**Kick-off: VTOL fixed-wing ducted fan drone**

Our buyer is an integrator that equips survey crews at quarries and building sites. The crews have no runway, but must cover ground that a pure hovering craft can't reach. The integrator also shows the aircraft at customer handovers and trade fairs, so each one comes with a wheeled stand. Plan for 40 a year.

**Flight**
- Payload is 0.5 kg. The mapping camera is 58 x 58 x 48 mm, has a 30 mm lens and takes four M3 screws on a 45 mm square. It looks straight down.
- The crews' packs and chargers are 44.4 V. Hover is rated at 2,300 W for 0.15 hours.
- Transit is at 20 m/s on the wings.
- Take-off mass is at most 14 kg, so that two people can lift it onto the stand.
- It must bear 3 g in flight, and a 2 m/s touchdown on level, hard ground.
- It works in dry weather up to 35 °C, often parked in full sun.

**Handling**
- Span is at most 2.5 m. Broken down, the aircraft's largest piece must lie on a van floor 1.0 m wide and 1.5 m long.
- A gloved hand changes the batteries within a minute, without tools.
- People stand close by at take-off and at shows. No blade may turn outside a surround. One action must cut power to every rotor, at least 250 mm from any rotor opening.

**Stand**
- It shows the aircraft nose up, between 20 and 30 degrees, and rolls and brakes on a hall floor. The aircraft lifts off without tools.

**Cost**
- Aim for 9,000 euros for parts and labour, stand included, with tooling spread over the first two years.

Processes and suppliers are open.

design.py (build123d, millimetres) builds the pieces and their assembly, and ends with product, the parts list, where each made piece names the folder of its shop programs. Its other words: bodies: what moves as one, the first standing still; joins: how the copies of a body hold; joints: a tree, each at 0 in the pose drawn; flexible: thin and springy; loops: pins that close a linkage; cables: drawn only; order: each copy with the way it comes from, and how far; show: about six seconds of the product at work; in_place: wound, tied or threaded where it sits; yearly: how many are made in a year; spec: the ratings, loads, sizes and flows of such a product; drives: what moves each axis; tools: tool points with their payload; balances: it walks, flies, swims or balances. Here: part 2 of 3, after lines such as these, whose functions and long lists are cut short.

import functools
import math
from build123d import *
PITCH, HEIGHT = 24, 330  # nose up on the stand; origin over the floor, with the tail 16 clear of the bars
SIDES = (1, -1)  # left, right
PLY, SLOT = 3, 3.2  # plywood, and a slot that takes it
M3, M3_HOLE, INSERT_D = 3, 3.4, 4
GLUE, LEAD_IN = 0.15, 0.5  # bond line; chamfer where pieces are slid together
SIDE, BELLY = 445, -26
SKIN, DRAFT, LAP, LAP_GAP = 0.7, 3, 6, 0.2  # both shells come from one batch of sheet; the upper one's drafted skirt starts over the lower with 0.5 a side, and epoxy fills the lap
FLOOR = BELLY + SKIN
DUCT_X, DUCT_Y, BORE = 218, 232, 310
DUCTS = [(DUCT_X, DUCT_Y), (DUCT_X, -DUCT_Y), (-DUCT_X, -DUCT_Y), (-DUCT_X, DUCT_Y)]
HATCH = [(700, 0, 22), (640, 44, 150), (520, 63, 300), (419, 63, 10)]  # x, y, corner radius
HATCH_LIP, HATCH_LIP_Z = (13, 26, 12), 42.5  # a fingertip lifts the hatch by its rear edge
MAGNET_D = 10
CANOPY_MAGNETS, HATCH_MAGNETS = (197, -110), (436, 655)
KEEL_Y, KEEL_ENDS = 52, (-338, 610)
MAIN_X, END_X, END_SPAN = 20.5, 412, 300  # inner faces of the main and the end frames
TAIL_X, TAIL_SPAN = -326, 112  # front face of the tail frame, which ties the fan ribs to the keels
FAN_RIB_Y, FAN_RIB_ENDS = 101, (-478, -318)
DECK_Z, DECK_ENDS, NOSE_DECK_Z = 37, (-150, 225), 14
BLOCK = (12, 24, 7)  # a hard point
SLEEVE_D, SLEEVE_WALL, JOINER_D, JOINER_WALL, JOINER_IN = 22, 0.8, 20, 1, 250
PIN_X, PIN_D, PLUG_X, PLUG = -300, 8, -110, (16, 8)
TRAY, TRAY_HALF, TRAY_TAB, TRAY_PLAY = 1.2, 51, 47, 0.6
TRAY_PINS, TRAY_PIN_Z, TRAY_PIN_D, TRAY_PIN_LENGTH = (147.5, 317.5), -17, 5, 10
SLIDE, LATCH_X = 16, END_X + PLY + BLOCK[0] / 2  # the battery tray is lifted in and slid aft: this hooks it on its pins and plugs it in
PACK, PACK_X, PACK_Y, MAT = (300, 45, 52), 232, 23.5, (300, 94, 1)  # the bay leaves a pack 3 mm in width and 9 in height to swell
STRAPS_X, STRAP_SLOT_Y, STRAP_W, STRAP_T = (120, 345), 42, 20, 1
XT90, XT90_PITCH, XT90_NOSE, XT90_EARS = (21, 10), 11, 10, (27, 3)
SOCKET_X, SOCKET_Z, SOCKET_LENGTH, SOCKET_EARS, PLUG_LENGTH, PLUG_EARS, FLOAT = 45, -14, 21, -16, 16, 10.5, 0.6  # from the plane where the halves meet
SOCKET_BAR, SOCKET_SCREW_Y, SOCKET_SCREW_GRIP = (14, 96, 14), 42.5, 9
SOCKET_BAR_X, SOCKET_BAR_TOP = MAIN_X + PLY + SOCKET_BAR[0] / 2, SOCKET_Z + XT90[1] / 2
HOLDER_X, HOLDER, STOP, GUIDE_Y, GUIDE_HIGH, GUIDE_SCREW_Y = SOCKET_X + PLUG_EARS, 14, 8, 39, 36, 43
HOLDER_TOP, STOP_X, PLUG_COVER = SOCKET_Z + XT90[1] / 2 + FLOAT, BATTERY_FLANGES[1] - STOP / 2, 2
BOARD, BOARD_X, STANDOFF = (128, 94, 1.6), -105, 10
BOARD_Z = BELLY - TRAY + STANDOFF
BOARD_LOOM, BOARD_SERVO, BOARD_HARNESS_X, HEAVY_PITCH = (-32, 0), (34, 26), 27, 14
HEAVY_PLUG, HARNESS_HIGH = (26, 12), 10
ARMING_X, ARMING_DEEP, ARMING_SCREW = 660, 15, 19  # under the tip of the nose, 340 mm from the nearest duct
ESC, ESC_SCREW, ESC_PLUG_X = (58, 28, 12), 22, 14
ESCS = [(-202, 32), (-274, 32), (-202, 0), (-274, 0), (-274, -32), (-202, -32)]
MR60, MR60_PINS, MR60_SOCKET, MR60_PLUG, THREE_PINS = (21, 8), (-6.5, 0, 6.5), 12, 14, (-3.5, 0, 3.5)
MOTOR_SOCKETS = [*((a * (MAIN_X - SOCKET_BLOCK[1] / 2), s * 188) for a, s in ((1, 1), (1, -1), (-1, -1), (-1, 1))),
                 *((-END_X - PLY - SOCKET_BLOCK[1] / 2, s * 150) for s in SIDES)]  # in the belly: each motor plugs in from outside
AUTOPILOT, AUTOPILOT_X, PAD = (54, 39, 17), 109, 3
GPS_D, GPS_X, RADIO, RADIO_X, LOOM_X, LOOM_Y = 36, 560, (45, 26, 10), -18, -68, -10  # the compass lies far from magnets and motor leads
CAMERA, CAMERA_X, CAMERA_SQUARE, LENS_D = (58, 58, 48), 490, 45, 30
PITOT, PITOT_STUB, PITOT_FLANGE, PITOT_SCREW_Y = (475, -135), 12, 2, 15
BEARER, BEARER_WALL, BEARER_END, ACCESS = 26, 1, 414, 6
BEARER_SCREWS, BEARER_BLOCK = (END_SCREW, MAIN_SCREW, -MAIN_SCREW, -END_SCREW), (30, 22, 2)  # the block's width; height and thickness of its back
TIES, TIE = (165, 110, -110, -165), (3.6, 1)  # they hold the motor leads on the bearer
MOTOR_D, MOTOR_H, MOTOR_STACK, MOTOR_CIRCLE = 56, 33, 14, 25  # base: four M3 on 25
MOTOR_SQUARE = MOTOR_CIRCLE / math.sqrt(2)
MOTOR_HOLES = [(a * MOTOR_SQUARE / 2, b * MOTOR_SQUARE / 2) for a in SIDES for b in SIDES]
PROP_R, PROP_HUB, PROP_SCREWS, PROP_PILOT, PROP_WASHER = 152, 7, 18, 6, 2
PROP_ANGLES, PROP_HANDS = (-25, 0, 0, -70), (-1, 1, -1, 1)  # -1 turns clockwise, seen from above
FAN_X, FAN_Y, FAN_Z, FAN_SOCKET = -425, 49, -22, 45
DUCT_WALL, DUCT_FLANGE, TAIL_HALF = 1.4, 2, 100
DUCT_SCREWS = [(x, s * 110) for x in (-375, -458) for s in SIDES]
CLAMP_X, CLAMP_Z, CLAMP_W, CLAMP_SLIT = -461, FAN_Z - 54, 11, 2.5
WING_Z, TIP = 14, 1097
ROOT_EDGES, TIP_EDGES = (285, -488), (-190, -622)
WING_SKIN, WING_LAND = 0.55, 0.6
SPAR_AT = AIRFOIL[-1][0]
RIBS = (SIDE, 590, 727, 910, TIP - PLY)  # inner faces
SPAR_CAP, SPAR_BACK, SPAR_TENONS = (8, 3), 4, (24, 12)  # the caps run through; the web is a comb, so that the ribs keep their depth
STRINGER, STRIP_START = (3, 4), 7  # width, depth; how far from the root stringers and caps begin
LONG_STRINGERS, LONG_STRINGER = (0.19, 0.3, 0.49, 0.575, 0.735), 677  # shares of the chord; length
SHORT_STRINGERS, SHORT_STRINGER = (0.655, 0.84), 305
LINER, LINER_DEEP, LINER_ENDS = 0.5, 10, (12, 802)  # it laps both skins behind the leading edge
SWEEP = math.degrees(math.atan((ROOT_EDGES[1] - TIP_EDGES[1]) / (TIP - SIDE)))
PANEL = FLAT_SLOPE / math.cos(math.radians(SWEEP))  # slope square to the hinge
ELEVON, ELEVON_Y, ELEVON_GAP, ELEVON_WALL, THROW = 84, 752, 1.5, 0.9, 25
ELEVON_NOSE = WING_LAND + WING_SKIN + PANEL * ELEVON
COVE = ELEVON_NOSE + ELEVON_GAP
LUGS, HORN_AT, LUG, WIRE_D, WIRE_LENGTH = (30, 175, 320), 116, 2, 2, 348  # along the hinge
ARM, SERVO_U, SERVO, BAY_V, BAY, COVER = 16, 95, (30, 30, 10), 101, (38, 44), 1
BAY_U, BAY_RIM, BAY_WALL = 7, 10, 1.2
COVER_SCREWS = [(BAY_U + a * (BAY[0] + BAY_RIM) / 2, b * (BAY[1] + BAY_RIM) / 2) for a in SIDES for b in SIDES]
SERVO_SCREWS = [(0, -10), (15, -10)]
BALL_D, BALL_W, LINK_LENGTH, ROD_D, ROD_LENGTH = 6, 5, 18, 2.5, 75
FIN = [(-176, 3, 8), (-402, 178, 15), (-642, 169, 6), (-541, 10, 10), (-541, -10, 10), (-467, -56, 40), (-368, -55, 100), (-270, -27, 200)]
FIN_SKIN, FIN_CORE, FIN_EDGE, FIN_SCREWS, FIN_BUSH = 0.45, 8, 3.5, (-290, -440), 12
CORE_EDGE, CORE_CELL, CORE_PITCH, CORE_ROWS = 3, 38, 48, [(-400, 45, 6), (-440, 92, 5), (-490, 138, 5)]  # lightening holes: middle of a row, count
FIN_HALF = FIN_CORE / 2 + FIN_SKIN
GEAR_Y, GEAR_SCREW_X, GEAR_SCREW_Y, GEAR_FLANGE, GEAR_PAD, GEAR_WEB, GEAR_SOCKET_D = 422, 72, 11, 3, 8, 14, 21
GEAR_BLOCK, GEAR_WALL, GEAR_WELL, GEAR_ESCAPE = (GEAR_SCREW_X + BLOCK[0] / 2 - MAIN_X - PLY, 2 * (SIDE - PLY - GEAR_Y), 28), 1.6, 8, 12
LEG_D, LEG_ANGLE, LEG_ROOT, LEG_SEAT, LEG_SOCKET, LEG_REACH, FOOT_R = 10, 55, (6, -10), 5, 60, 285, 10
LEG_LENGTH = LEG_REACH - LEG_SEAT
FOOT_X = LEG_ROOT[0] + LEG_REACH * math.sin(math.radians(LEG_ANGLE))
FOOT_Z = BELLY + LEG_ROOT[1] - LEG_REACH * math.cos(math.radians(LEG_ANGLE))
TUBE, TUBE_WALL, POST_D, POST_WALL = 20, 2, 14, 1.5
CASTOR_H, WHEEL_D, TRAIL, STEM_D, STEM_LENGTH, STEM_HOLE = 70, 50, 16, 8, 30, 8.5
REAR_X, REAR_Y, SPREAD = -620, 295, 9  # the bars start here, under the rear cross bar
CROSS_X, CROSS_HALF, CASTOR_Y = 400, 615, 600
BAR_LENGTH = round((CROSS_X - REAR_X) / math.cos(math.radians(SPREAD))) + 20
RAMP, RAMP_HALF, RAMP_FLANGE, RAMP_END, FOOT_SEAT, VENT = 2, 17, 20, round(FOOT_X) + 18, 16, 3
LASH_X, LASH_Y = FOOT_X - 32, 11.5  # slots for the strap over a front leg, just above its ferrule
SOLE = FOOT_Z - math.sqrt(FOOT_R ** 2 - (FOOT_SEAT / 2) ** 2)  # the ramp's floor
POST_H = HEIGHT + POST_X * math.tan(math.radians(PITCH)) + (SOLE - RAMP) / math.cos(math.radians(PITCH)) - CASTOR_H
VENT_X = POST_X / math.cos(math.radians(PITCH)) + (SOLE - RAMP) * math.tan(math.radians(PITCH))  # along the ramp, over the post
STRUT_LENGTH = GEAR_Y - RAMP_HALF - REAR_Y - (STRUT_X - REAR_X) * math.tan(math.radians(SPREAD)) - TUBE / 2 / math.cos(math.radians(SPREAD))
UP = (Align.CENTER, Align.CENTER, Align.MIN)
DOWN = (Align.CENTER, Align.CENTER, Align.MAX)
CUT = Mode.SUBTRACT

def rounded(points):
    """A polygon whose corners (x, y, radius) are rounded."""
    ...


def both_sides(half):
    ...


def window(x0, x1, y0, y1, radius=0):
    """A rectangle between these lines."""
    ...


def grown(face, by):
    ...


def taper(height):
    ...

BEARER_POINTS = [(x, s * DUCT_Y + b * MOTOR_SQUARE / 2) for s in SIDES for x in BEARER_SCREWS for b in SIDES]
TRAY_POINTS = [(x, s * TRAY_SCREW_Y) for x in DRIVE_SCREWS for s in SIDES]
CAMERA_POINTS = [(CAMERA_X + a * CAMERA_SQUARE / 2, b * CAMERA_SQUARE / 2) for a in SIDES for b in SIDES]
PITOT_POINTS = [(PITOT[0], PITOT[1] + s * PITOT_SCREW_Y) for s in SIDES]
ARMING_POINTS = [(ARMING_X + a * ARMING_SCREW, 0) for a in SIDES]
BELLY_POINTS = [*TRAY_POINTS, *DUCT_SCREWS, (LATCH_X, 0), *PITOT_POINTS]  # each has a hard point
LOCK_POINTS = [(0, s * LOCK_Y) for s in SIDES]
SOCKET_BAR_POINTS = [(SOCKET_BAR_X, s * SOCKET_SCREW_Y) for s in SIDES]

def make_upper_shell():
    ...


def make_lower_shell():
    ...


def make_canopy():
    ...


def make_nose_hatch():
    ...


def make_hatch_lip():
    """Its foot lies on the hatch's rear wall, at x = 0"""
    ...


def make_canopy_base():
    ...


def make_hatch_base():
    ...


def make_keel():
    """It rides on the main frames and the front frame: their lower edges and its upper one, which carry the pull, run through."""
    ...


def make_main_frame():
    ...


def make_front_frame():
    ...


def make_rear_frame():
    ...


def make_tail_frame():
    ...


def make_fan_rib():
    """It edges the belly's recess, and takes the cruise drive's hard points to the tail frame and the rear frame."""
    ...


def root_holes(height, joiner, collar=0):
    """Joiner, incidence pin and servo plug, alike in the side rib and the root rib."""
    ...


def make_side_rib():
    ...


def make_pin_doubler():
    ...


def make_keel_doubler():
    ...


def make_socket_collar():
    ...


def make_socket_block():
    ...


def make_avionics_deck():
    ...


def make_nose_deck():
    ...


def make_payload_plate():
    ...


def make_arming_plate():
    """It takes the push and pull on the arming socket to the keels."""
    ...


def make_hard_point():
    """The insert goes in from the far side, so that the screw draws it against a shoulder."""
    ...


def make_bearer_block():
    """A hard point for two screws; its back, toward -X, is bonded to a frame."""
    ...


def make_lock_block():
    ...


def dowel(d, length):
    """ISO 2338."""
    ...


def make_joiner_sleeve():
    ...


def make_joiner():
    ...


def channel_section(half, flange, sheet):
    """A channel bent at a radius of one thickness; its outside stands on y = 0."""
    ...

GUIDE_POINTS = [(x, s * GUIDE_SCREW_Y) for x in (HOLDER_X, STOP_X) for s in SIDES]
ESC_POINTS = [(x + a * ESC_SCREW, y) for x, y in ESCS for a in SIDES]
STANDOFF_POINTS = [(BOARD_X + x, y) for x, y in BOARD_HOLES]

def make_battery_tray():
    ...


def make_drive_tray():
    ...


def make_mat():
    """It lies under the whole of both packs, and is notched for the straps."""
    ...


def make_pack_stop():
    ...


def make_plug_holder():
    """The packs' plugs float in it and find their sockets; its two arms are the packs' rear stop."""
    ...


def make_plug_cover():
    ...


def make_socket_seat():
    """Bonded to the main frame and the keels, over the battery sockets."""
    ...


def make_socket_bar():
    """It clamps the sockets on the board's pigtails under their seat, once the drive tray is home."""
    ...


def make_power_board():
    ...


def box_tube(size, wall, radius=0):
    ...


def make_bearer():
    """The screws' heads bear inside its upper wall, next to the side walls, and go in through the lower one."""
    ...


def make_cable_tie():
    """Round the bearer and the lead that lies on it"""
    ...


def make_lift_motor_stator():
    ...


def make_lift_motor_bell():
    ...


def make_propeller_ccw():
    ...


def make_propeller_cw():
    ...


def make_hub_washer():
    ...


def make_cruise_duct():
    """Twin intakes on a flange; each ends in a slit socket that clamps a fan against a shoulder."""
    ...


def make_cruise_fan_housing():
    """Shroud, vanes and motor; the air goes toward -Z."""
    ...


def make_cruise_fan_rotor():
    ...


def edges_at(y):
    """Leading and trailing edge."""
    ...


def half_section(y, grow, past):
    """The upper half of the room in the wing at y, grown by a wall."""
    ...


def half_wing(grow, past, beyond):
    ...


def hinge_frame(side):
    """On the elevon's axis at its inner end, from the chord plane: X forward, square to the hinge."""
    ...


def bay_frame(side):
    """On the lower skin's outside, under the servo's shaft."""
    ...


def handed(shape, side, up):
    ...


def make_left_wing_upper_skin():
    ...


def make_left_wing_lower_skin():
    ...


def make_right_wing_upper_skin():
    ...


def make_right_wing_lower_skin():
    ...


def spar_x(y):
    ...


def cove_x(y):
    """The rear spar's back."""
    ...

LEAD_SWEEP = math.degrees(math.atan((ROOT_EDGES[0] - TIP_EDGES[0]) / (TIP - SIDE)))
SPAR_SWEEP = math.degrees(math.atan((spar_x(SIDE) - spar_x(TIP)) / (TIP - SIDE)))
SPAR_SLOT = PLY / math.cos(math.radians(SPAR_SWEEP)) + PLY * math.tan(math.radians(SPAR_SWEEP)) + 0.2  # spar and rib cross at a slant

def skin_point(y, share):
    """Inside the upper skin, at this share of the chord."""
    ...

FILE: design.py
def strip_frame(share, side=1, up=1):
    """For a strip that is bonded inside a skin: X runs toward the tip, Z into the wing."""
    root, tip, behind = [Vector(p.X, side * p.Y, up * p.Z) for p in (skin_point(SIDE, share), skin_point(TIP, share), skin_point(SIDE, share + 0.001))]
    return Plane(root, x_dir=tip - root, z_dir=(behind - root).cross(tip - root) * side * up).location * Location((STRIP_START, 0, GLUE))


def strip_notch(y, share, section):
    """Where such a strip crosses the rib at y, at a slant."""
    run, at = skin_point(TIP, share) - skin_point(SIDE, share), skin_point(y + PLY / 2, share)
    half = (section[0] * run.length + PLY * abs(run.X)) / run.Y / 2 + 0.3
    return window(at.X - half, at.X + half, at.Z - section[1] - 2 * GLUE, 40)


def web_top(y):
    """Half the height of the spar's web."""
    return skin_point(y, SPAR_AT).Z - SPAR_CAP[1] - GLUE - 0.1


def rib(number, tail, holes, slots):
    """A wing rib, cut off at x = tail, with lightening slots (x from, x to, height)"""
    y, crossed = RIBS[number], 0 < number < len(RIBS) - 1
    nose = edges_at(y + PLY)[0] - LINER_DEEP / math.cos(math.radians(LEAD_SWEEP)) - 0.5 if crossed else 400
    with BuildPart() as part:
        with BuildSketch():
            add(half_section(y + PLY, -GLUE, 0))
            if crossed:
                add([strip_notch(y, SPAR_AT, SPAR_CAP), *(strip_notch(y, share, STRINGER) for share in LONG_STRINGERS + SHORT_STRINGERS * (number < 3))], mode=CUT)
            mirror(about=Plane.XZ)
            add(window(tail, nose, -40, 40), mode=Mode.INTERSECT)
            x = spar_x(y + PLY / 2)
            low, high = (web_top(y) - SPAR_BACK - 0.1, 40) if crossed else [s * (SPAR_TENONS[number > 0] / 2 + 0.1) for s in (-1, 1)]
            add(window(x - SPAR_SLOT / 2, x + SPAR_SLOT / 2, low, high), mode=CUT)  # for the web's back, or its tenon
            for x, d in holes:
                with Locations((x, 0)):
                    Circle(d / 2, mode=CUT)
            for x0, x1, height in slots:
                with Locations(((x0 + x1) / 2, 0)):
                    SlotOverall(x1 - x0, height, mode=CUT)
            if number == 0:
                add(root_holes(0, JOINER_D), mode=CUT)
        extrude(amount=PLY)
    return part.part


def make_root_rib():
    return rib(0, edges_at(SIDE)[1] + 12, [], [(-255, -135, 16), (45, 200, 22)])


def make_inner_rib():
    """Solid from the joiner to the spar, like the middle rib: these two hand the wing's bending on."""
    return rib(1, edges_at(RIBS[1])[1] + 25, [(0, JOINER_D + 0.2)], [(58, 130, 16), (-250, -130, 16), (-330, -265, 8)])


def make_middle_rib():
    return rib(2, edges_at(RIBS[2])[1] + 25, [(0, JOINER_D + 0.2)], [(-345, -305, 7)])


def make_outer_rib():
    return rib(3, cove_x(RIBS[3]) + PLY + 0.1, [], [(-245, -105, 14), (-385, -290, 9)])


def make_tip_rib():
    return rib(4, cove_x(RIBS[4]), [(x, M3_HOLE) for x in FIN_SCREWS], [])


def along_spar(y):
    return (y - SIDE) / math.cos(math.radians(SPAR_SWEEP))


def make_main_spar():
    """The web between the caps, tenoned into the root rib and the tip rib"""
    slant = PLY / 2 * math.tan(math.radians(SPAR_SWEEP)) + 0.05
    high = [web_top(y) for y in (RIBS[0] + PLY, RIBS[-1])]
    start, end = along_spar(RIBS[0] + PLY) + slant, along_spar(RIBS[-1]) - slant
    with BuildPart() as part:
        with BuildSketch():
            Polygon((start, -high[0]), (end, -high[1]), (end, high[1]), (start, high[0]), align=None)
            add([window(*ends, -tenon / 2, tenon / 2) for ends, tenon in zip(((slant, start), (end, along_spar(TIP) - slant)), SPAR_TENONS)])
            with Locations(*[(along_spar(y + PLY / 2), web_top(y) - SPAR_BACK) for y in RIBS[1:-1]]):
                Rectangle(SPAR_SLOT, 50, align=(Align.CENTER, Align.MAX), mode=CUT)
            for inner, outer, d in zip(RIBS, RIBS[1:], (22, 18, 14, 11)):
                with Locations((along_spar((inner + outer) / 2), 0)), GridLocations(40, 1, 3, 1):
                    Circle(d / 2, mode=CUT)
        extrude(amount=PLY)
    return part.part


CAP_LENGTH = math.floor(along_spar(TIP)) - 2 * STRIP_START


def strip(section, length):
    with BuildPart() as part:
        Box(length, *section, align=(Align.MIN, Align.CENTER, Align.CENTER))
    return part.part


def make_spar_cap():
    return strip(SPAR_CAP, CAP_LENGTH)


def make_long_stringer():
    return strip(STRINGER, LONG_STRINGER)


def make_short_stringer():
    return strip(STRINGER, SHORT_STRINGER)


def lead_frame(side):
    """At the root of the leading edge: X runs along it, Z forward."""
    sine, cosine = math.sin(math.radians(LEAD_SWEEP)), math.cos(math.radians(LEAD_SWEEP))
    return Plane((ROOT_EDGES[0], side * SIDE, 0), x_dir=(-sine, side * cosine, 0), z_dir=(cosine, side * sine, 0)).location


def wing_nose(inset, past):
    """The room in the wing's nose, in that frame, running past the liner's rim and ends."""
    with BuildPart() as part:
        for up in SIDES:
            add(handed(half_wing(-inset, 0, 20), 1, up).moved(lead_frame(1).inverse()))
        with Locations((sum(LINER_ENDS) / 2, 0, -LINER_DEEP - past)):
            Box(LINER_ENDS[1] - LINER_ENDS[0] + 2 * past, 60, 30, align=UP, mode=Mode.INTERSECT)
    return part.part


def make_nose_liner():
    with BuildPart() as part:
        add(wing_nose(0.1, 0))
        add(wing_nose(0.1 + LINER, 3), mode=CUT)
    return part.part


def along_hinge(y, u):
    """How far along the hinge the line u ahead of it crosses y."""
    return (y - ELEVON_Y - u * math.sin(math.radians(SWEEP))) / math.cos(math.radians(SWEEP))


REAR_SPAR = (along_hinge(RIBS[2] + PLY, COVE), along_hinge(RIBS[-1], COVE + PLY))


def make_rear_spar():
    high = WING_LAND + PANEL * (ELEVON + COVE) - 0.05
    with BuildPart() as part:
        with BuildSketch():
            add(window(*REAR_SPAR, -high, high))
            with Locations(*[(v, 0) for v in LUGS]):
                Rectangle(LUG + 0.2, 5.2, mode=CUT)
        extrude(amount=PLY)
    return part.part


def elevon_section(inset, tail):
    nose = ELEVON_NOSE - inset
    with BuildSketch() as sketch:
        with BuildLine():
            Polyline((0, nose), (-tail, nose - PANEL * tail), (-tail, PANEL * tail - nose), (0, -nose))
            ThreePointArc((0, -nose), (nose, 0), (0, nose))
        make_face()
    return sketch.face()


HORN_TONGUE = (-20, -7)


def make_elevon():
    """Hollow between bulkheads, and alike above and below: turned over, it is the right one."""
    end = along_hinge(TIP - 1, 0)
    walls = sorted([*LUGS, HORN_AT])
    with BuildPart() as part:
        with BuildSketch(Plane.XZ):
            add(elevon_section(0, ELEVON))
        extrude(amount=-end - 30)
        split(bisect_by=Plane((0, end, 0), z_dir=(math.sin(math.radians(SWEEP)), math.cos(math.radians(SWEEP)), 0)), keep=Keep.BOTTOM)
        for start, stop in zip([2, *(v + 4 for v in walls)], [*(v - 4 for v in walls), end - 10]):
            with BuildSketch(Plane.XZ.offset(-start)):
                add(elevon_section(ELEVON_WALL, ELEVON - 9))
            extrude(amount=start - stop, mode=CUT)
        with BuildSketch(Plane.XZ.offset(-2)):
            Circle(WIRE_D / 2 + 0.15)
        extrude(amount=-end - 30, mode=CUT)
        with BuildSketch(Plane.XZ):
            with Locations((-32, 0)):
                SlotOverall(14, 5)  # lets the powder out
        extrude(amount=-end - 30, mode=CUT)
        with BuildSketch():
            add([window(-5.5, 10, v - LUG / 2 - 0.3, v + LUG / 2 + 0.3) for v in LUGS])
            add(window(-3, 10, end - 8, end + 10))  # pliers reach the wire's end here
            add(window(HORN_TONGUE[0] - 0.1, HORN_TONGUE[1] + 0.1, HORN_AT - LUG / 2 - 0.1, HORN_AT + LUG / 2 + 0.1))
        extrude(amount=10, both=True, mode=CUT)
    return part.part


def make_hinge_lug():
    with BuildPart() as part:
        with BuildSketch():
            Circle(4)
            add([window(0, COVE, -4, 4), window(COVE, COVE + 9, -2.5, 2.5)])
            Circle(WIRE_D / 2 + 0.1, mode=CUT)
        extrude(amount=LUG)
    return part.part


def make_hinge_wire():
    with BuildPart() as part:
        with BuildSketch(Plane.XZ):
            Circle(WIRE_D / 2)
        extrude(amount=-WIRE_LENGTH)
        chamfer(part.edges().filter_by(GeomType.CIRCLE), LEAD_IN)
    return part.part


def make_horn():
    back, front = HORN_TONGUE
    with BuildPart() as part:
        with BuildSketch():
            add(rounded([(back, 4.5), (back, -ELEVON_NOSE - PANEL * back), (back - 3, -ELEVON_NOSE - PANEL * back), (back - 3, -9, 1), (0, -ARM - 6, 4), (4, -ARM - 2, 3),
                         (4, -ARM + 3, 3), (front, -ELEVON_NOSE - 1, 1), (front, 4.5)]))
            with Locations((0, -ARM)):
                Circle(1.1, mode=CUT)
        extrude(amount=LUG)
    return part.part


def make_servo_frame():
    """A box from skin to skin; either of its slanted ends lies on the outer rib"""
    floor = bay_frame(1) * Location((0, 0, WING_SKIN))
    roof = floor.inverse() * hinge_frame(1) * Location((0, 0, ELEVON_NOSE - WING_SKIN - GLUE), (0, -math.degrees(math.atan(PANEL)), 0))
    ends = [(u, (RIBS[3] - (floor * Location((u, 0, 26))).position.Y) / math.cos(math.radians(SWEEP))) for u in (BAY_U + a * (BAY[0] / 2 + BAY_RIM) for a in SIDES)]
    plan = rounded(both_sides(ends))
    with BuildPart() as part:
        extrude(plan, amount=40)
        split(bisect_by=Plane(roof), keep=Keep.BOTTOM)
        with BuildSketch(Plane.XY.offset(BAY_WALL)):
            add(grown(plan, -BAY_WALL))
        extrude(amount=40, mode=CUT)
        with Locations(*COVER_SCREWS):
            Box(BAY_RIM, BAY_RIM, BLOCK[2], align=UP)
        with BuildSketch():
            with Locations((BAY_U, 0)):
                RectangleRounded(*BAY, 2)
        extrude(amount=BAY_WALL, mode=CUT)
        with Locations(*[(x, y, BLOCK[2]) for x, y in COVER_SCREWS]):
            CounterBoreHole(M3_HOLE / 2, INSERT_D / 2, 6)
        with BuildSketch(Plane.XZ):
            with Locations((BAY_U, 9)):
                SlotOverall(20, 9)  # the lead's way
        extrude(amount=60, both=True, mode=CUT)
    return part.part


def make_servo_cover():
    with BuildPart() as part:
        with BuildSketch():
            with Locations((BAY_U, 0)):
                RectangleRounded(BAY[0] + 2 * BAY_RIM, BAY[1] + 2 * BAY_RIM, 5)
            with Locations(*COVER_SCREWS, *SERVO_SCREWS):
                Circle(M3_HOLE / 2, mode=CUT)
            with Locations((0, HORN_AT - BAY_V)):
                SlotOverall(22, 4, mode=CUT)
        extrude(amount=COVER)
    return part.part


def make_servo_case():
    """The shaft lies along Y through the origin."""
    face = HORN_AT - BAY_V - 4
    with BuildPart() as part:
        with Locations((7.5, face - SERVO[1] / 2, 0)):
            Box(*SERVO)
        fillet(part.edges().filter_by(Axis.Y), 1)
        with Locations(Location((0, face, 0), (90, 0, 0))):
            Cylinder(2.52, 8, align=UP, mode=CUT)
        with Locations(*SERVO_SCREWS):
            Hole(M3 / 2)
    return part.part


def make_servo_arm():
    """Splined output shaft along Z, with its arm toward -Y."""
    with BuildPart() as part:
        with BuildSketch():
            with Locations((0, -ARM / 2)):
                SlotCenterToCenter(ARM, 7, rotation=90)
            with Locations((0, -ARM)):
                Circle(1.1, mode=CUT)
        extrude(amount=LUG / 2, both=True)
        Cylinder(2.5, 11.9, align=UP)
    return part.part


def make_link_ball():
    with BuildPart() as part:
        Sphere(BALL_D / 2)
        Cylinder(BALL_D, BALL_W, mode=Mode.INTERSECT)
        Hole(1.05)
    return part.part


def make_link_socket():
    """The rod goes in along X."""
    with BuildPart() as part:
        Cylinder(4.5, 3.2)
        with BuildSketch(Plane.YZ.offset(5.5)):
            Circle(2.3)
        extrude(amount=LINK_LENGTH - 5.5)
        with Locations((4.5, 0, 0)):
            Box(4, 3.6, 2.8)
        Sphere(BALL_D / 2 + 0.03, mode=CUT)
        with BuildSketch(Plane.YZ.offset(8)):
            Circle(ROD_D / 2)
        extrude(amount=10, mode=CUT)
    return part.part


def fin_body(inset, foot):
    with BuildPart() as part:
        with BuildSketch(Plane.XY.offset(foot)):
            add(grown(rounded(FIN), -inset))
        extrude(amount=FIN_HALF - inset - foot)
        fillet(part.edges().group_by(Axis.Z)[-1], FIN_EDGE - inset)
    return part.part


def fin_skin(way):
    with BuildPart() as part:
        add(handed(fin_body(0, GLUE / 2), 1, way))
        add(handed(fin_body(FIN_SKIN, -4), 1, way), mode=CUT)
        with Locations(*[(x, 0) for x in FIN_SCREWS]):
            Hole(M3_HOLE / 2)
    return part.part


def make_fin_right_skin():
    return fin_skin(1)


def make_fin_left_skin():
    return fin_skin(-1)


def fin_core_plan():
    with BuildSketch() as sketch:
        add(grown(rounded(FIN), -FIN_SKIN - GLUE))
        with Locations(*[(x, 0) for x in FIN_SCREWS]):
            Circle(FIN_BUSH / 2 + 0.1, mode=CUT)
        for x, y, count in CORE_ROWS:
            with Locations((x, y)), GridLocations(CORE_PITCH, 1, count, 1):
                Circle(CORE_CELL / 2, mode=CUT)
    return sketch.face()


def make_fin_core():
    """Its rounded edge fills the skins' rims and backs their seam"""
    with BuildPart() as part:
        extrude(fin_core_plan(), amount=FIN_CORE)
        fillet([edge for face in part.faces().filter_by(Axis.Z) for edge in face.outer_wire().edges()], CORE_EDGE)
    return part.part


def make_fin_bush():
    with BuildPart() as part:
        Cylinder(FIN_BUSH / 2, FIN_CORE, align=UP)
        chamfer(part.edges().filter_by(GeomType.CIRCLE), 0.5)
        Hole(M3_HOLE / 2)
    return part.part


# ---------------------------------------------------------------- landing gear

def leg_frame(way):
    """From the bracket's origin; Z points down the front (1) or rear (-1) leg."""
    return Location((way * LEG_ROOT[0], 0, LEG_ROOT[1]), (0, way * (180 - LEG_ANGLE), 0))


def make_gear_bracket():
    """One web ties the two sockets to each other and to the ends of the flange."""
    x, _, z = (leg_frame(1) * Location((0, 0, LEG_SOCKET - 4))).position
    with BuildPart() as part:
        with BuildSketch():
            RectangleRounded(2 * GEAR_SCREW_X + 12, 2 * GEAR_SCREW_Y + 10, 5)
        extrude(amount=-GEAR_FLANGE)
        with GridLocations(2 * GEAR_SCREW_X, 1, 2, 1):
            Box(10, 2 * GEAR_SCREW_Y + 7, GEAR_PAD, align=DOWN)
        with BuildSketch(Plane.XZ):
            half = [(GEAR_SCREW_X + 5, -1), (GEAR_SCREW_X + 5, -GEAR_PAD), (x, z)]
            add(rounded(half + [(-x, z) for x, z in reversed(half)]))
        extrude(amount=GEAR_WEB / 2, both=True)
        for way in SIDES:
            with Locations(leg_frame(way) * Location((0, 0, -6))):
                Cylinder(GEAR_SOCKET_D / 2, LEG_SOCKET + 6, align=UP)
        split(bisect_by=Plane.XY, keep=Keep.BOTTOM)
        for way in SIDES:
            with Locations(leg_frame(way) * Location((0, 0, LEG_SEAT))):
                Cylinder(LEG_D / 2 + GLUE, LEG_SOCKET, align=UP, mode=CUT)
            with Locations(leg_frame(way) * Location((0, 0, LEG_SOCKET - 0.6))):
                Cone(LEG_D / 2 + GLUE, LEG_D / 2 + GLUE + 0.6, 0.6, align=UP, mode=CUT)
        with GridLocations(2 * GEAR_SCREW_X, 2 * GEAR_SCREW_Y, 2, 2):
            Hole(M3_HOLE / 2 + 0.1, GEAR_PAD)
    return part.part


def make_gear_block():
    """A closed box in the corner of belly, main frame (at x = 0) and side rib, bonded to all three; it takes the legs' side load to the frame."""
    length, width, high = GEAR_BLOCK
    with BuildPart() as part:
        with BuildSketch(Plane.YZ):
            half = [(width / 2 - 5, 0), (width / 2, 0.6), (width / 2, high)]  # the belly begins to curve up at the rib
            add(rounded(half + [(-y, z) for y, z in reversed(half)]))
        extrude(amount=length)
        with BuildSketch(Plane.XY.offset(GEAR_WALL)):
            add(window(GEAR_WALL, length - BLOCK[0], GEAR_WALL - width / 2, width / 2 - GEAR_WALL, 2))
        extrude(amount=high - 2 * GEAR_WALL, mode=CUT)
        with BuildSketch(Plane.YZ):
            with Locations((0, high / 2)):
                Circle(GEAR_ESCAPE / 2)  # lets the powder out
        extrude(amount=GEAR_WALL, mode=CUT)
        with Locations((length - BLOCK[0] / 2, 0, BLOCK[2])), GridLocations(1, 2 * GEAR_SCREW_Y, 1, 2):
            Cylinder(GEAR_WELL / 2, high, align=UP, mode=CUT)  # the inserts are set through these wells
            CounterBoreHole(M3_HOLE / 2, INSERT_D / 2, 6)
    return part.part


def make_leg():
    return bush(LEG_D, 0, LEG_LENGTH, UP)


def make_foot():
    with BuildPart() as part:
        Sphere(FOOT_R)
        Cylinder(LEG_D / 2 + 2, 20, align=DOWN)
        Cylinder(LEG_D / 2 + 0.05, 20, align=DOWN, mode=CUT)
    return part.part


# ---------------------------------------------------------------- stand

def stand_tube(length, holes=()):
    with BuildPart() as part:
        with BuildSketch(Plane.YZ):
            add(box_tube(TUBE, TUBE_WALL, radius=TUBE_WALL))
        extrude(amount=length / 2, both=True)
        for x in holes:
            with Locations((x, 0, 0)):
                Hole(STEM_HOLE / 2)
    return part.part


def make_stand_bar():
    return stand_tube(BAR_LENGTH)


def make_stand_cross_bar():
    return stand_tube(2 * CROSS_HALF, (-CASTOR_Y, CASTOR_Y))


def make_stand_post():
    with BuildPart() as part:
        Cylinder(POST_D / 2, POST_H + POST_D, align=UP)
        Hole(POST_D / 2 - POST_WALL)
        split(bisect_by=Plane(Location((0, 0, POST_H), (0, -PITCH, 0))), keep=Keep.BOTTOM)
    return part.part


def make_stand_strut():
    """From the ramp's flange to the side of the bar"""
    with BuildPart() as part:
        Cylinder(POST_D / 2, STRUT_LENGTH + POST_D, align=UP)
        Hole(POST_D / 2 - POST_WALL)
        split(bisect_by=Plane(Location((0, 0, STRUT_LENGTH), (0, -SPREAD, 0))), keep=Keep.BOTTOM)
        with Locations(Location((0, 0, STRUT_LENGTH / 2), (0, 90, 0))):
            Cylinder(VENT / 2, POST_D, align=UP, mode=CUT)
    return part.part


def make_stand_ramp():
    """A channel with a seat for each of the two ball feet of one side, and slots for the front leg's strap"""
    with BuildPart() as part:
        with BuildSketch(Plane.YZ):
            add(channel_section(RAMP_HALF, RAMP_FLANGE, RAMP))
        extrude(amount=RAMP_END, both=True)
        with GridLocations(2 * FOOT_X, 1, 2, 1):
            Hole(FOOT_SEAT / 2)
        with Locations((VENT_X, 0)):
            Hole(VENT / 2)
        with Locations((LASH_X, LASH_Y), (LASH_X, -LASH_Y)):
            Box(STRAP_W + 3, 2.2, 4 * RAMP, mode=CUT)
    return part.part


def make_leg_strap():
    """Over a front leg and through the ramp's floor, in the ramp's frame"""
    slope, side = math.radians(LEG_ANGLE), LASH_Y - STRAP_T / 2
    with BuildPart() as part:
        for t, mode in ((STRAP_T, Mode.ADD), (0, CUT)):
            for x in (LASH_X - STRAP_W / 2, LASH_X + STRAP_W / 2):
                top = FOOT_Z - SOLE + RAMP + (FOOT_X - x) / math.tan(slope) + LEG_D / 2 / math.sin(slope)
                half = [(side + t, -t), (side + t, RAMP), (LEG_D / 2 + t, top + t)]
                with BuildSketch(Plane.YZ.offset(x)):
                    add(rounded(half + [(-y, z) for y, z in reversed(half)]))
            loft(ruled=True, mode=mode)
    return part.part


def make_tube_plug():
    """Its ribs grip inside the tube, under z = 0"""
    with BuildPart() as part:
        add(case((TUBE, TUBE, 2), TUBE_WALL))
        Box(TUBE - 2 * TUBE_WALL, TUBE - 2 * TUBE_WALL, 8, align=DOWN)
        Box(TUBE - 4 * TUBE_WALL, TUBE - 4 * TUBE_WALL, 8, align=DOWN, mode=CUT)
    return part.part


def make_castor_fork():
    """The origin is the face that bears on the frame."""
    axle = WHEEL_D / 2 - CASTOR_H
    with BuildPart() as part:
        Cylinder(STEM_D / 2, STEM_LENGTH, align=UP)
        Cylinder(13, 16, align=DOWN)
        with BuildSketch(Plane.XZ):
            add(rounded([(10, -15), (-14, -15), (-TRAIL - 9, axle - 6, 5), (-TRAIL + 6, axle - 6, 5)]))
        extrude(amount=10.5, both=True)
        with Locations((-TRAIL, 0, -18)):
            Box(70, 17, 50, align=DOWN, mode=CUT)
        with Locations(Location((-TRAIL, 0, axle), (90, 0, 0))):
            Cylinder(2.5, 24)
    return part.part


def make_brake_castor_fork():
    with BuildPart() as part:
        add(make_castor_fork())
        with BuildSketch(Plane.XZ):
            Polygon((-12, -16), (-34, -16), (-54, -28), (-55, -30), (-34, -18), (-12, -18), align=None)  # the pedal, trodden down
        extrude(amount=8, both=True)
    return part.part


def make_castor_wheel():
    with BuildPart() as part:
        Cylinder(WHEEL_D / 2, 16)
        fillet(part.edges().filter_by(GeomType.CIRCLE), 4)
        Hole(2.55)
    return part.part


# ---------------------------------------------------------------- electrics and avionics, bought

def case(size, radius):
    with BuildPart() as part:
        Box(*size, align=UP)
        fillet(part.edges().filter_by(Axis.Z), radius)
    return part.part


def make_battery():
    return case(PACK, 2)


def make_battery_strap():
    """Over both packs, in under their edges and through the tray's floor."""
    side, slot = PACK_Y + PACK[1] / 2, STRAP_SLOT_Y - STRAP_T / 2
    with BuildPart() as part:
        with BuildSketch(Plane.YZ):
            for t, mode in ((STRAP_T, Mode.ADD), (0, CUT)):
                half = [(slot + t, -TRAY - t), (slot + t, MAT[2] - t), (side + t, MAT[2] - t), (side + t, MAT[2] + PACK[2] + t)]
                add(rounded(half + [(-y, z) for y, z in reversed(half)]), mode=mode)
        extrude(amount=STRAP_W / 2, both=True)
    return part.part


def socket(size, pins, d):
    """A keyed socket under z = 0, open upward."""
    with BuildPart() as part:
        Box(*size, align=DOWN)
        chamfer(part.edges().filter_by(Axis.Z).group_by(Axis.X)[-1], 1.5)
        with Locations(*[(x, 0) for x in pins]):
            Hole(d / 2, 6)
    return part.part


def plug(size, pins, d):
    with BuildPart() as part:
        Box(*size, align=UP)
        chamfer(part.edges().filter_by(Axis.Z).group_by(Axis.X)[-1], 1.5)
        with Locations(*[(x, 0) for x in pins]):
            Cylinder(d / 2, 5.5, align=DOWN)
    return part.part


def xt90_nose(play):
    """The keyed nose of the packs' half, under z = 0."""
    with BuildPart() as part:
        Box(XT90[0] - 2.2 + play, XT90[1] - 2.2 + play, XT90_NOSE + play, align=DOWN)
        chamfer(part.edges().filter_by(Axis.Z).group_by(Axis.X)[-1], 1.5)
    return part.part


def make_battery_socket():
    """XT90, male: its pins stand inside a shroud."""
    with BuildPart() as part:
        Box(*XT90, SOCKET_LENGTH, align=DOWN)
        with Locations((0, 0, SOCKET_EARS)):
            Box(XT90_EARS[0], XT90[1], XT90_EARS[1])
        add(xt90_nose(0.1), mode=CUT)
        with Locations((0, 0, -2)), GridLocations(XT90_PITCH, 1, 2, 1):
            Cylinder(2.25, XT90_NOSE, align=DOWN)
    return part.part


def make_battery_plug():
    """XT90, female: the pack's live contacts lie sunk in its nose."""
    with BuildPart() as part:
        add(xt90_nose(0))
        chamfer(part.edges().group_by(Axis.Z)[0], 1)
        with GridLocations(XT90_PITCH, 1, 2, 1):
            Hole(2.25)
        Box(*XT90, PLUG_LENGTH, align=UP)
        with Locations((0, 0, PLUG_EARS)):
            Box(XT90_EARS[0], XT90[1], XT90_EARS[1])
    return part.part


def make_wing_socket():
    return socket((*PLUG, 9), THREE_PINS, 2)


def make_wing_plug():
    return plug((*PLUG, 9), THREE_PINS, 2)


def make_motor_plug():
    return plug((*MR60, MR60_PLUG), MR60_PINS, 3.5)


def make_motor_socket():
    return socket((*MR60, MR60_SOCKET), MR60_PINS, 3.5)


HEAVY_PINS = (-HEAVY_PITCH / 2, HEAVY_PITCH / 2)
ARMING_FLANGE = (BELLY - FLOOR - PLY, BELLY - FLOOR - PLY - 5)  # from z, to z


def make_harness_socket():
    return socket((*HEAVY_PLUG, HARNESS_HIGH), HEAVY_PINS, 6)


def make_harness_plug():
    return plug((*HEAVY_PLUG, HARNESS_HIGH), HEAVY_PINS, 6)


def make_arming_socket():
    with BuildPart() as part:
        with BuildSketch(Plane.XY.offset(ARMING_FLANGE[1])):
            SlotCenterToCenter(2 * ARMING_SCREW, HEAVY_PLUG[1] + 2)
            Rectangle(HEAVY_PLUG[0] - 4, HEAVY_PLUG[1] - 4, mode=CUT)
            with GridLocations(2 * ARMING_SCREW, 1, 2, 1):
                Circle(M3 / 2, mode=CUT)
        extrude(amount=ARMING_FLANGE[0] - ARMING_FLANGE[1])
        add(socket((*HEAVY_PLUG, ARMING_DEEP), HEAVY_PINS, 6))
    return part.part


def make_arming_plug():
    with BuildPart() as part:
        add(plug((*HEAVY_PLUG, 16), HEAVY_PINS, 6))
        with Locations(Location((0, 0, 16), (90, 0, 0))):
            Torus(8, 3)  # the loop
    return part.part


def make_speed_controller():
    with BuildPart() as part:
        add(case(ESC, 2))
        with GridLocations(2 * ESC_SCREW, 1, 2, 1):
            Cylinder(M3 / 2, 10.5, align=UP, mode=CUT)
        with Locations(*[(ESC_PLUG_X, y, ESC[2]) for y in MR60_PINS]):
            Hole(1.75, 6)  # the socket for the motor
    return part.part


def make_flight_controller():
    return case(AUTOPILOT, 4)


def make_damper_pad():
    return case((AUTOPILOT[0] - 4, AUTOPILOT[1] - 4, PAD), 3)


def make_gps_receiver():
    with BuildPart() as part:
        Cylinder(GPS_D / 2, 14, align=UP)
        fillet(part.edges().sort_by(Axis.Z)[-1], 3)
    return part.part


def make_radio():
    return case(RADIO, 2)


def make_camera():
    with BuildPart() as part:
        add(case(CAMERA, 3))
        Cylinder(LENS_D / 2, 9, align=DOWN)
        with GridLocations(CAMERA_SQUARE, CAMERA_SQUARE, 2, 2):
            Cylinder(M3 / 2, 8, align=UP, mode=CUT)
    return part.part


def make_pitot_probe():
    with BuildPart() as part:
        Cylinder(PITOT_STUB / 2, 14, align=UP)
        with BuildSketch():
            SlotOverall(2 * PITOT_SCREW_Y + 12, 22, rotation=90)
            with GridLocations(1, 2 * PITOT_SCREW_Y, 1, 2):
                Circle(M3_HOLE / 2, mode=CUT)
        extrude(amount=-PITOT_FLANGE)
        with BuildSketch():
            Ellipse(8, 3.5)
        extrude(amount=-22)
        with BuildSketch(Plane.YZ):
            with Locations((0, -18)):
                Circle(2)
        extrude(amount=80)
    return part.part


# ---------------------------------------------------------------- standard parts

def button_screw(d, length):
    """ISO 7380."""
    head, high = 1.9 * d, 0.55 * d
    with BuildPart() as part:
        with BuildSketch(Plane.XZ):
            with BuildLine():
                Polyline((0.38 * d, high), (0, high), (0, -length), (0.38 * d, -length), (d / 2, 0.12 * d - length), (d / 2, 0), (head / 2, 0), (head / 2, 0.15 * high))
                RadiusArc((head / 2, 0.15 * high), (0.38 * d, high), -head / 2)
            make_face()
        revolve(axis=Axis.Z)
        with BuildSketch(Plane.XY.offset(high)):
            RegularPolygon(0.3 * d, 6, major_radius=False)
        extrude(amount=-0.6 * high, mode=CUT)
    return part.part


def make_thumb_screw():
    with BuildPart() as part:
        Cylinder(4.5, 6, align=UP)
        with Locations((0, 0, 6)):
            Cylinder(7, 6, align=UP)
        Cylinder(M3 / 2, 9, align=DOWN)
    return part.part


def make_link_screw():
    """ISO 4762 M2 x 10."""
    with BuildPart() as part:
        Cylinder(1.9, 2, align=UP)
        Cylinder(1, 10, align=DOWN)
        with BuildSketch(Plane.XY.offset(2)):
            RegularPolygon(0.75, 6, major_radius=False)
        extrude(amount=-1, mode=CUT)
    return part.part


def lock_nut(d, flats, body, high):
    """ISO 10511."""
    with BuildPart() as part:
        with BuildSketch():
            RegularPolygon(flats / 2, 6, major_radius=False)
        extrude(amount=body)
        Cylinder(0.47 * flats, high, align=UP)
        Hole(d / 2)
    return part.part


def make_jam_nut():
    """ISO 4032 M2.5."""
    with BuildPart() as part:
        with BuildSketch():
            RegularPolygon(2.5, 6, major_radius=False)
        extrude(amount=2)
        Hole(ROD_D / 2)
    return part.part


def bush(d, bore, length, align):
    with BuildPart() as part:
        Cylinder(d / 2, length, align=align)
        if bore:
            Hole(bore / 2)
    return part.part


# ---------------------------------------------------------------- places

AIRCRAFT = Location((0, 0, HEIGHT), (0, -PITCH, 0))
WING = AIRCRAFT * Location((0, 0, WING_Z))
OVER = Rotation(180, 0, 0)


def at(x, y, z, turn=(0, 0, 0)):
    return AIRCRAFT * Location((x, y, z), turn)


def from_below(points, z):
    return [at(x, y, z) * OVER for x, y in points]


def lengthwise(side, inner, thick=PLY):
    """For a plate that stands fore and aft, from y = inner outward."""
    return Plane.XZ.offset(-inner - thick if side > 0 else inner).location


def crosswise(x):
    return AIRCRAFT * Plane.YZ.offset(x).location


def outward(side, x, y, z):
    """Z points to the wing tip."""
    return at(x, side * y, z, (-90 * side, 0, 0))


def across_hinge(side, u, v, z):
    """X forward, Y up, Z along the hinge toward the right."""
    return WING * hinge_frame(side) * Location((u, side * v, z), (90, 0, 0))


def tipward(side):
    """Turns Z of such a place toward that side's tip."""
    return Rotation(0, 180, 0) if side > 0 else Location()


def turned_over(side):
    return OVER if side < 0 else Location()


def under_skins(shares, section):
    """Strips of the left wing, then the right; in each the upper ones, then the lower."""
    return [WING * strip_frame(share, s, up) * Location((0, 0, section[1] / 2)) for s in SIDES for up in SIDES for share in shares]


HARD_POINTS = [at(x, y, FLOOR, (0, 0, 90 * ((x, y) in DUCT_SCREWS + PITOT_POINTS))) for x, y in BELLY_POINTS]
HARD_POINTS += [outward(s, x, RIBS[-1], WING_Z) * OVER * Rotation(0, 0, 90) for s in SIDES for x in FIN_SCREWS]
SERVO_BAYS = [WING * bay_frame(s) for s in SIDES]
BEARER_BLOCKS = [at(x, s * DUCT_Y, FLOOR, (0, 0, turn)) for s in SIDES for x, turn in zip(BEARER_SCREWS, (180, 0, 180, 0))]
GEAR_BLOCKS = [at(a * (MAIN_X + PLY), s * GEAR_Y, FLOOR, (0, 0, 90 - 90 * a)) for s in SIDES for a in SIDES]
SOCKET_SEAT, PLUG_HOLDER, PACK_STOP = at(SOCKET_BAR_X, 0, SOCKET_BAR_TOP), at(HOLDER_X, 0, BELLY), at(STOP_X, 0, BELLY)
GUIDE_SEATS = [Location((0, s * GUIDE_SCREW_Y, 0)) * OVER for s in SIDES]
INSERTS = [(f"{host}-{k}", place * seat) for host, places, seats in (  # the copy that each is melted into, and its place
    ("Hard point", HARD_POINTS, [Location((0, 0, BLOCK[2]))]),
    ("Bearer block", BEARER_BLOCKS, [Location((0, s * MOTOR_SQUARE / 2, BLOCK[2])) for s in SIDES]),
    ("Gear block", GEAR_BLOCKS, [Location((GEAR_SCREW_X - MAIN_X - PLY, s * GEAR_SCREW_Y, BLOCK[2])) for s in SIDES]),
    ("Servo frame", SERVO_BAYS, [Location((x, y, WING_SKIN + BLOCK[2])) for x, y in COVER_SCREWS]),
    ("Socket seat", [SOCKET_SEAT], [Location((0, s * SOCKET_SCREW_Y, BLOCK[2])) for s in SIDES]),
    ("Plug holder", [PLUG_HOLDER], [*GUIDE_SEATS, Location((0, 0, HOLDER_TOP - BELLY))]),
    ("Pack stop", [PACK_STOP], GUIDE_SEATS)) for k, place in enumerate(places, 1) for seat in seats]
MOTORS = [at(x, y, BELLY, (0, 0, 180 * (x > 0))) for x, y in DUCTS]
ROTORS = [at(x, y, BELLY, (0, 0, angle)) for (x, y), angle in zip(DUCTS, PROP_ANGLES)]
HUBS = [p * Location((0, 0, MOTOR_H)) for p in ROTORS]
MOTOR_SCREWS = from_below([(x + dx, y + dy) for x, y in DUCTS for dx, dy in MOTOR_HOLES], BELLY - BEARER_WALL)

BELLY_PLUGS = [p * Rotation(0, 0, 90) for p in from_below(MOTOR_SOCKETS, BELLY)]
FANS = [crosswise(FAN_X) * Location((s * FAN_Y, FAN_Z)) for s in SIDES]
SHAFT_U, _, SHAFT_Z = (hinge_frame(1).inverse() * bay_frame(1) * Location((0, 0, SERVO[2] / 2))).position
ROD_V = HORN_AT + (LUG + BALL_W) / 2
ROD_SPAN, ROD_TILT = math.hypot(SHAFT_U, SHAFT_Z), math.degrees(math.atan2(SHAFT_Z, SHAFT_U))
LINK_ENDS = [(s, u, z - ARM) for s in SIDES for u, z in ((0, 0), (SHAFT_U, SHAFT_Z))]  # at the horn, at the servo
LINK_SOCKETS = [across_hinge(s, u, ROD_V, z) * Rotation(0, 0, ROD_TILT + 180 * (u > 0)) for s, u, z in LINK_ENDS]
LEGS = [at(0, s * GEAR_Y, BELLY) * leg_frame(way) for s in SIDES for way in SIDES]
FINS = [WING * Plane.XZ.offset(-s * (TIP + FIN_HALF)).location for s in SIDES]
STAND_BARS = [Location((REAR_X, s * REAR_Y, CASTOR_H - TUBE / 2), (0, 0, s * SPREAD)) * Location((BAR_LENGTH / 2 - 10, 0, 0)) for s in SIDES]
STAND_CROSS = [Location((x, 0, CASTOR_H + TUBE / 2), (0, 0, 90)) for x in (REAR_X, CROSS_X)]
TUBE_ENDS = [p * Location((a * half, 0, 0), (0, 90 * a, 0)) for p, half in zip((*STAND_BARS, *STAND_CROSS), (BAR_LENGTH / 2, BAR_LENGTH / 2, CROSS_HALF, CROSS_HALF)) for a in SIDES]
AXLE = Location((-TRAIL, 0, WHEEL_D / 2 - CASTOR_H), (90, 0, 0))
CASTORS = [Location((x, y, CASTOR_H)) for x in (REAR_X, CROSS_X) for y in (CASTOR_Y, -CASTOR_Y)]
MAGNETS = [at(x, 0, z + lift) for lift in (0, PLY) for xs, z in ((CANOPY_MAGNETS, DECK_Z), (HATCH_MAGNETS, NOSE_DECK_Z)) for x in xs]
BATTERY_PLUGS = [crosswise(SOCKET_X) * Location((s * PACK_Y, SOCKET_Z)) for s in SIDES]
HARNESS = at(BOARD_X + BOARD_HARNESS_X, 0, BOARD_Z + BOARD[2] + HARNESS_HIGH)
ARMING = at(ARMING_X, 0, BELLY) * OVER
DECK_TOP = DECK_Z + PLY

if __name__ == "__main__":
    keel, main_frame, side_rib, pin_doubler = make_keel(), make_main_frame(), make_side_rib(), make_pin_doubler()
    hard_point, lock_block, bearer, bearer_block, gear_block = make_hard_point(), make_lock_block(), make_bearer(), make_bearer_block(), make_gear_block()
    fan_rib, keel_doubler, socket_block, socket_collar = make_fan_rib(), make_keel_doubler(), make_socket_block(), make_socket_collar()
    stator, bell, propeller_cw, propeller_ccw, washer = make_lift_motor_stator(), make_lift_motor_bell(), make_propeller_cw(), make_propeller_ccw(), make_hub_washer()
    fan_housing, fan_rotor = make_cruise_fan_housing(), make_cruise_fan_rotor()
    root_rib, inner_rib, middle_rib, outer_rib, tip_rib = make_root_rib(), make_inner_rib(), make_middle_rib(), make_outer_rib(), make_tip_rib()
    wing_spar, rear_spar, joiner = make_main_spar(), make_rear_spar(), make_joiner()
    spar_cap, long_stringer, short_stringer, nose_liner = make_spar_cap(), make_long_stringer(), make_short_stringer(), make_nose_liner()
    elevon, lug, wire, horn = make_elevon(), make_hinge_lug(), make_hinge_wire(), make_horn()
    servo_frame, servo_cover, servo_case, servo_arm = make_servo_frame(), make_servo_cover(), make_servo_case(), make_servo_arm()
    link_ball, link_socket, link_screw, link_nut, rod = make_link_ball(), make_link_socket(), make_link_screw(), lock_nut(2, 4, 1.6, 2.2), bush(ROD_D, 0, ROD_LENGTH, DOWN)
    fin_left, fin_right, fin_core, fin_bush = make_fin_left_skin(), make_fin_right_skin(), make_fin_core(), make_fin_bush()
    gear_bracket, leg, foot = make_gear_bracket(), make_leg(), make_foot()
    stand_bar, stand_post, stand_strut, stand_ramp, tube_plug = make_stand_bar(), make_stand_post(), make_stand_strut(), make_stand_ramp(), make_tube_plug()
    stand_cross_bar, leg_strap = make_stand_cross_bar(), make_leg_strap()
    castor_fork, brake_fork, wheel, castor_nut = make_castor_fork(), make_brake_castor_fork(), make_castor_wheel(), lock_nut(STEM_D, 13, 6.8, 9.2)
    battery, strap, battery_socket, battery_plug = make_battery(), make_battery_strap(), make_battery_socket(), make_battery_plug()
    wing_socket, wing_plug, controller, motor_plug = make_wing_socket(), make_wing_plug(), make_speed_controller(), make_motor_plug()
    motor_socket, cable_tie, jam_nut, screw_8 = make_motor_socket(), make_cable_tie(), make_jam_nut(), button_screw(3, 8)
    screw, screw_16, screw_20, wing_bolt, clamp_nut = button_screw(3, 10), button_screw(3, 16), button_screw(3, 20), button_screw(5, 40), lock_nut(3, 5.5, 2.4, 4)
    insert, lock_insert, standoff = bush(INSERT_D, M3, 6, DOWN), bush(6, 5, 8, DOWN), bush(4.2, M3, STANDOFF, UP)
    magnet, pin, tray_pin = bush(MAGNET_D, 0, PLY, UP), dowel(PIN_D, 16), dowel(TRAY_PIN_D, TRAY_PIN_LENGTH)

    assembly = Compound(children=[
        AIRCRAFT * make_lower_shell(),  # Lower shell-1
        AIRCRAFT * make_upper_shell(),  # Upper shell-1
        AIRCRAFT * make_canopy(),  # Canopy-1
        AIRCRAFT * make_nose_hatch(),  # Nose hatch-1
        at(HATCH[-1][0] + taper(HATCH_LIP_Z - NOSE_DECK_Z - PLY) - 0.1, 0, HATCH_LIP_Z, (0, DRAFT, 0)) * make_hatch_lip(),  # Hatch lip-1
        at(0, 0, DECK_TOP) * make_canopy_base(),  # Canopy base-1
        at(0, 0, NOSE_DECK_Z + PLY) * make_hatch_base(),  # Hatch base-1
        *[p * magnet for p in MAGNETS],  # Magnet
        *[AIRCRAFT * lengthwise(s, KEEL_Y) * keel for s in SIDES],  # Keel
        *[crosswise(x) * main_frame for x in (MAIN_X, -MAIN_X - PLY)],  # Main frame
        crosswise(END_X) * make_front_frame(),  # Front frame-1
        crosswise(-END_X - PLY) * make_rear_frame(),  # Rear frame-1
        crosswise(TAIL_X - PLY) * make_tail_frame(),  # Tail frame-1
        *[AIRCRAFT * lengthwise(s, FAN_RIB_Y) * fan_rib for s in SIDES],  # Fan rib
        *[outward(s, x, KEEL_Y + PLY, TRAY_PIN_Z) * keel_doubler for s in SIDES for x in TRAY_PINS],  # Keel doubler
        *[outward(s, x, KEEL_Y + 2 * PLY - TRAY_PIN_LENGTH, TRAY_PIN_Z) * tray_pin for s in SIDES for x in TRAY_PINS],  # Tray pin
        *[AIRCRAFT * lengthwise(s, SIDE - PLY) * side_rib for s in SIDES],  # Side rib
        *[outward(s, PIN_X, y, WING_Z) * pin_doubler for y in (SIDE - 2 * PLY, SIDE + PLY) for s in SIDES],  # Pin doubler
        at(0, 0, DECK_Z) * make_avionics_deck(),  # Avionics deck-1
        at(0, 0, NOSE_DECK_Z) * make_nose_deck(),  # Nose deck-1
        at(CAMERA_X, 0, FLOOR) * make_payload_plate(),  # Payload plate-1
        *[p * hard_point for p in HARD_POINTS],  # Hard point
        *[p * bearer_block for p in BEARER_BLOCKS],  # Bearer block
        *[p * gear_block for p in GEAR_BLOCKS],  # Gear block
        *[p * insert for _, p in INSERTS],  # Insert
        *[at(x, y, FLOOR) * lock_block for x, y in LOCK_POINTS],  # Lock block
        *[p * lock_insert for p in from_below(LOCK_POINTS, FLOOR)],  # Lock insert
        at(0, -SIDE, WING_Z) * make_joiner_sleeve(),  # Joiner sleeve-1
        *[p * wing_bolt for p in from_below(LOCK_POINTS, BELLY)],  # Wing bolt

        *[at(0, s * DUCT_Y, BELLY - BEARER / 2) * bearer for s in SIDES],  # Bearer
        *[at(x, s * DUCT_Y, BELLY - BEARER / 2) * cable_tie for s in SIDES for x in TIES],  # Cable tie
        *[p * screw for p in from_below(BEARER_POINTS, BELLY - BEARER_WALL)],  # Bearer screw
        *[p * stator for p in MOTORS],  # Lift motor stator
        *[p * bell for p in ROTORS],  # Lift motor bell
        *[p * screw_8 for p in MOTOR_SCREWS],  # Motor screw with thread lock
        *[p * propeller_cw for p in HUBS[0::2]],  # Propeller CW
        *[p * propeller_ccw for p in HUBS[1::2]],  # Propeller CCW
        *[p * Location((0, 0, PROP_HUB)) * washer for p in HUBS],  # Hub washer
        *[p * Location((a * PROP_SCREWS / 2, 0, PROP_HUB + PROP_WASHER)) * screw_16 for p in HUBS for a in SIDES],  # Hub screw with thread lock

        AIRCRAFT * make_cruise_duct(),  # Cruise duct-1
        *[p * fan_housing for p in FANS],  # Cruise fan housing
        *[p * fan_rotor for p in FANS],  # Cruise fan rotor
        *[outward(s, CLAMP_X, FAN_Y + CLAMP_W / 2, CLAMP_Z) * screw_16 for s in SIDES],  # Clamp screw
        *[outward(s, CLAMP_X, FAN_Y - CLAMP_W / 2, CLAMP_Z) * OVER * clamp_nut for s in SIDES],  # Clamp nut
        *[p * screw for p in from_below(DUCT_SCREWS, BELLY - DUCT_FLANGE)],  # Duct screw

        at(0, 0, BELLY - TRAY) * make_battery_tray(),  # Battery tray-1
        at(0, 0, BELLY - TRAY) * make_drive_tray(),  # Drive tray-1
        *[p * screw for p in from_below(TRAY_POINTS, BELLY - TRAY)],  # Tray screw
        at(LATCH_X, 0, BELLY - TRAY) * OVER * make_thumb_screw(),  # Thumb screw-1
        at(PACK_X, 0, BELLY) * make_mat(),  # Mat-1
        *[at(PACK_X, s * PACK_Y, BELLY + MAT[2]) * battery for s in SIDES],  # Battery
        *[at(x, 0, BELLY) * strap for x in STRAPS_X],  # Strap
        PACK_STOP * make_pack_stop(),  # Pack stop-1
        PLUG_HOLDER * make_plug_holder(),  # Plug holder-1
        *[p * screw for p in from_below(GUIDE_POINTS, BELLY - TRAY)],  # Block screw
        at(HOLDER_X, 0, HOLDER_TOP) * make_plug_cover(),  # Plug cover-1
        at(HOLDER_X, 0, HOLDER_TOP + PLUG_COVER) * screw,  # Plug cover screw-1
        SOCKET_SEAT * make_socket_seat(),  # Socket seat-1
        SOCKET_SEAT * make_socket_bar(),  # Socket bar-1
        *[p * screw_16 for p in from_below(SOCKET_BAR_POINTS, SOCKET_BAR_TOP - SOCKET_SCREW_GRIP)],  # Socket bar screw
        *[p * battery_socket for p in BATTERY_PLUGS],  # XT90 socket
        *[p * battery_plug for p in BATTERY_PLUGS],  # XT90 plug
        at(BOARD_X, 0, BOARD_Z) * make_power_board(),  # Power board-1
        *[at(x, y, BELLY - TRAY) * standoff for x, y in STANDOFF_POINTS],  # Standoff
        *[at(x, y, BOARD_Z + BOARD[2]) * screw for x, y in STANDOFF_POINTS],  # Board screw
        HARNESS * make_harness_socket(),  # Harness socket-1
        HARNESS * make_harness_plug(),  # Harness plug-1
        at(0, 0, FLOOR) * make_arming_plate(),  # Arming plate-1
        ARMING * make_arming_socket(),  # Arming socket-1
        *[p * screw for p in from_below(ARMING_POINTS, BELLY)],  # Arming socket screw
        ARMING * make_arming_plug(),  # Arming plug-1
        *[at(x, y, BELLY) * controller for x, y in ESCS],  # Speed controller
        *[p * screw for p in from_below(ESC_POINTS, BELLY - TRAY)],  # Controller screw
        *[at(x + ESC_PLUG_X, y, BELLY + ESC[2], (0, 0, 90)) * motor_plug for x, y in ESCS],  # Motor plug
        *[at(x, y, FLOOR, (0, 0, 90)) * socket_block for x, y in MOTOR_SOCKETS],  # Socket block
        *[p * motor_socket for p in BELLY_PLUGS],  # Motor socket
        *[p * motor_plug for p in BELLY_PLUGS],  # Motor plug
        at(AUTOPILOT_X, 0, DECK_TOP) * make_damper_pad(),  # Damper pad-1
        at(AUTOPILOT_X, 0, DECK_TOP + PAD) * make_flight_controller(),  # Flight controller-1
        at(GPS_X, 0, NOSE_DECK_Z + PLY) * make_gps_receiver(),  # GPS receiver-1
        at(RADIO_X, 0, DECK_TOP) * make_radio(),  # Radio-1
        at(CAMERA_X, 0, FLOOR + PLY) * make_camera(),  # Camera-1
        *[p * screw for p in from_below(CAMERA_POINTS, BELLY)],  # Camera screw
        at(*PITOT, BELLY) * make_pitot_probe(),  # Pitot probe-1
        *[p * screw for p in from_below(PITOT_POINTS, BELLY - PITOT_FLANGE)],  # Probe screw

        WING * make_left_wing_upper_skin(),  # Left wing upper skin-1
        WING * make_left_wing_lower_skin(),  # Left wing lower skin-1
        WING * make_right_wing_upper_skin(),  # Right wing upper skin-1
        WING * make_right_wing_lower_skin(),  # Right wing lower skin-1
        *[WING * lengthwise(s, RIBS[0]) * root_rib for s in SIDES],  # Root rib
        *[WING * lengthwise(s, RIBS[1]) * inner_rib for s in SIDES],  # Inner rib
        *[WING * lengthwise(s, RIBS[2]) * middle_rib for s in SIDES],  # Middle rib
        *[WING * lengthwise(s, RIBS[3]) * outer_rib for s in SIDES],  # Outer rib
        *[WING * lengthwise(s, RIBS[4]) * tip_rib for s in SIDES],  # Tip rib
        *[WING * Location((spar_x(SIDE), s * SIDE, 0), (0, 0, s * (90 + SPAR_SWEEP))) * Plane.XZ.offset(-PLY / 2).location * wing_spar for s in SIDES],  # Main spar
        *[p * spar_cap for p in under_skins([SPAR_AT], SPAR_CAP)],  # Spar cap
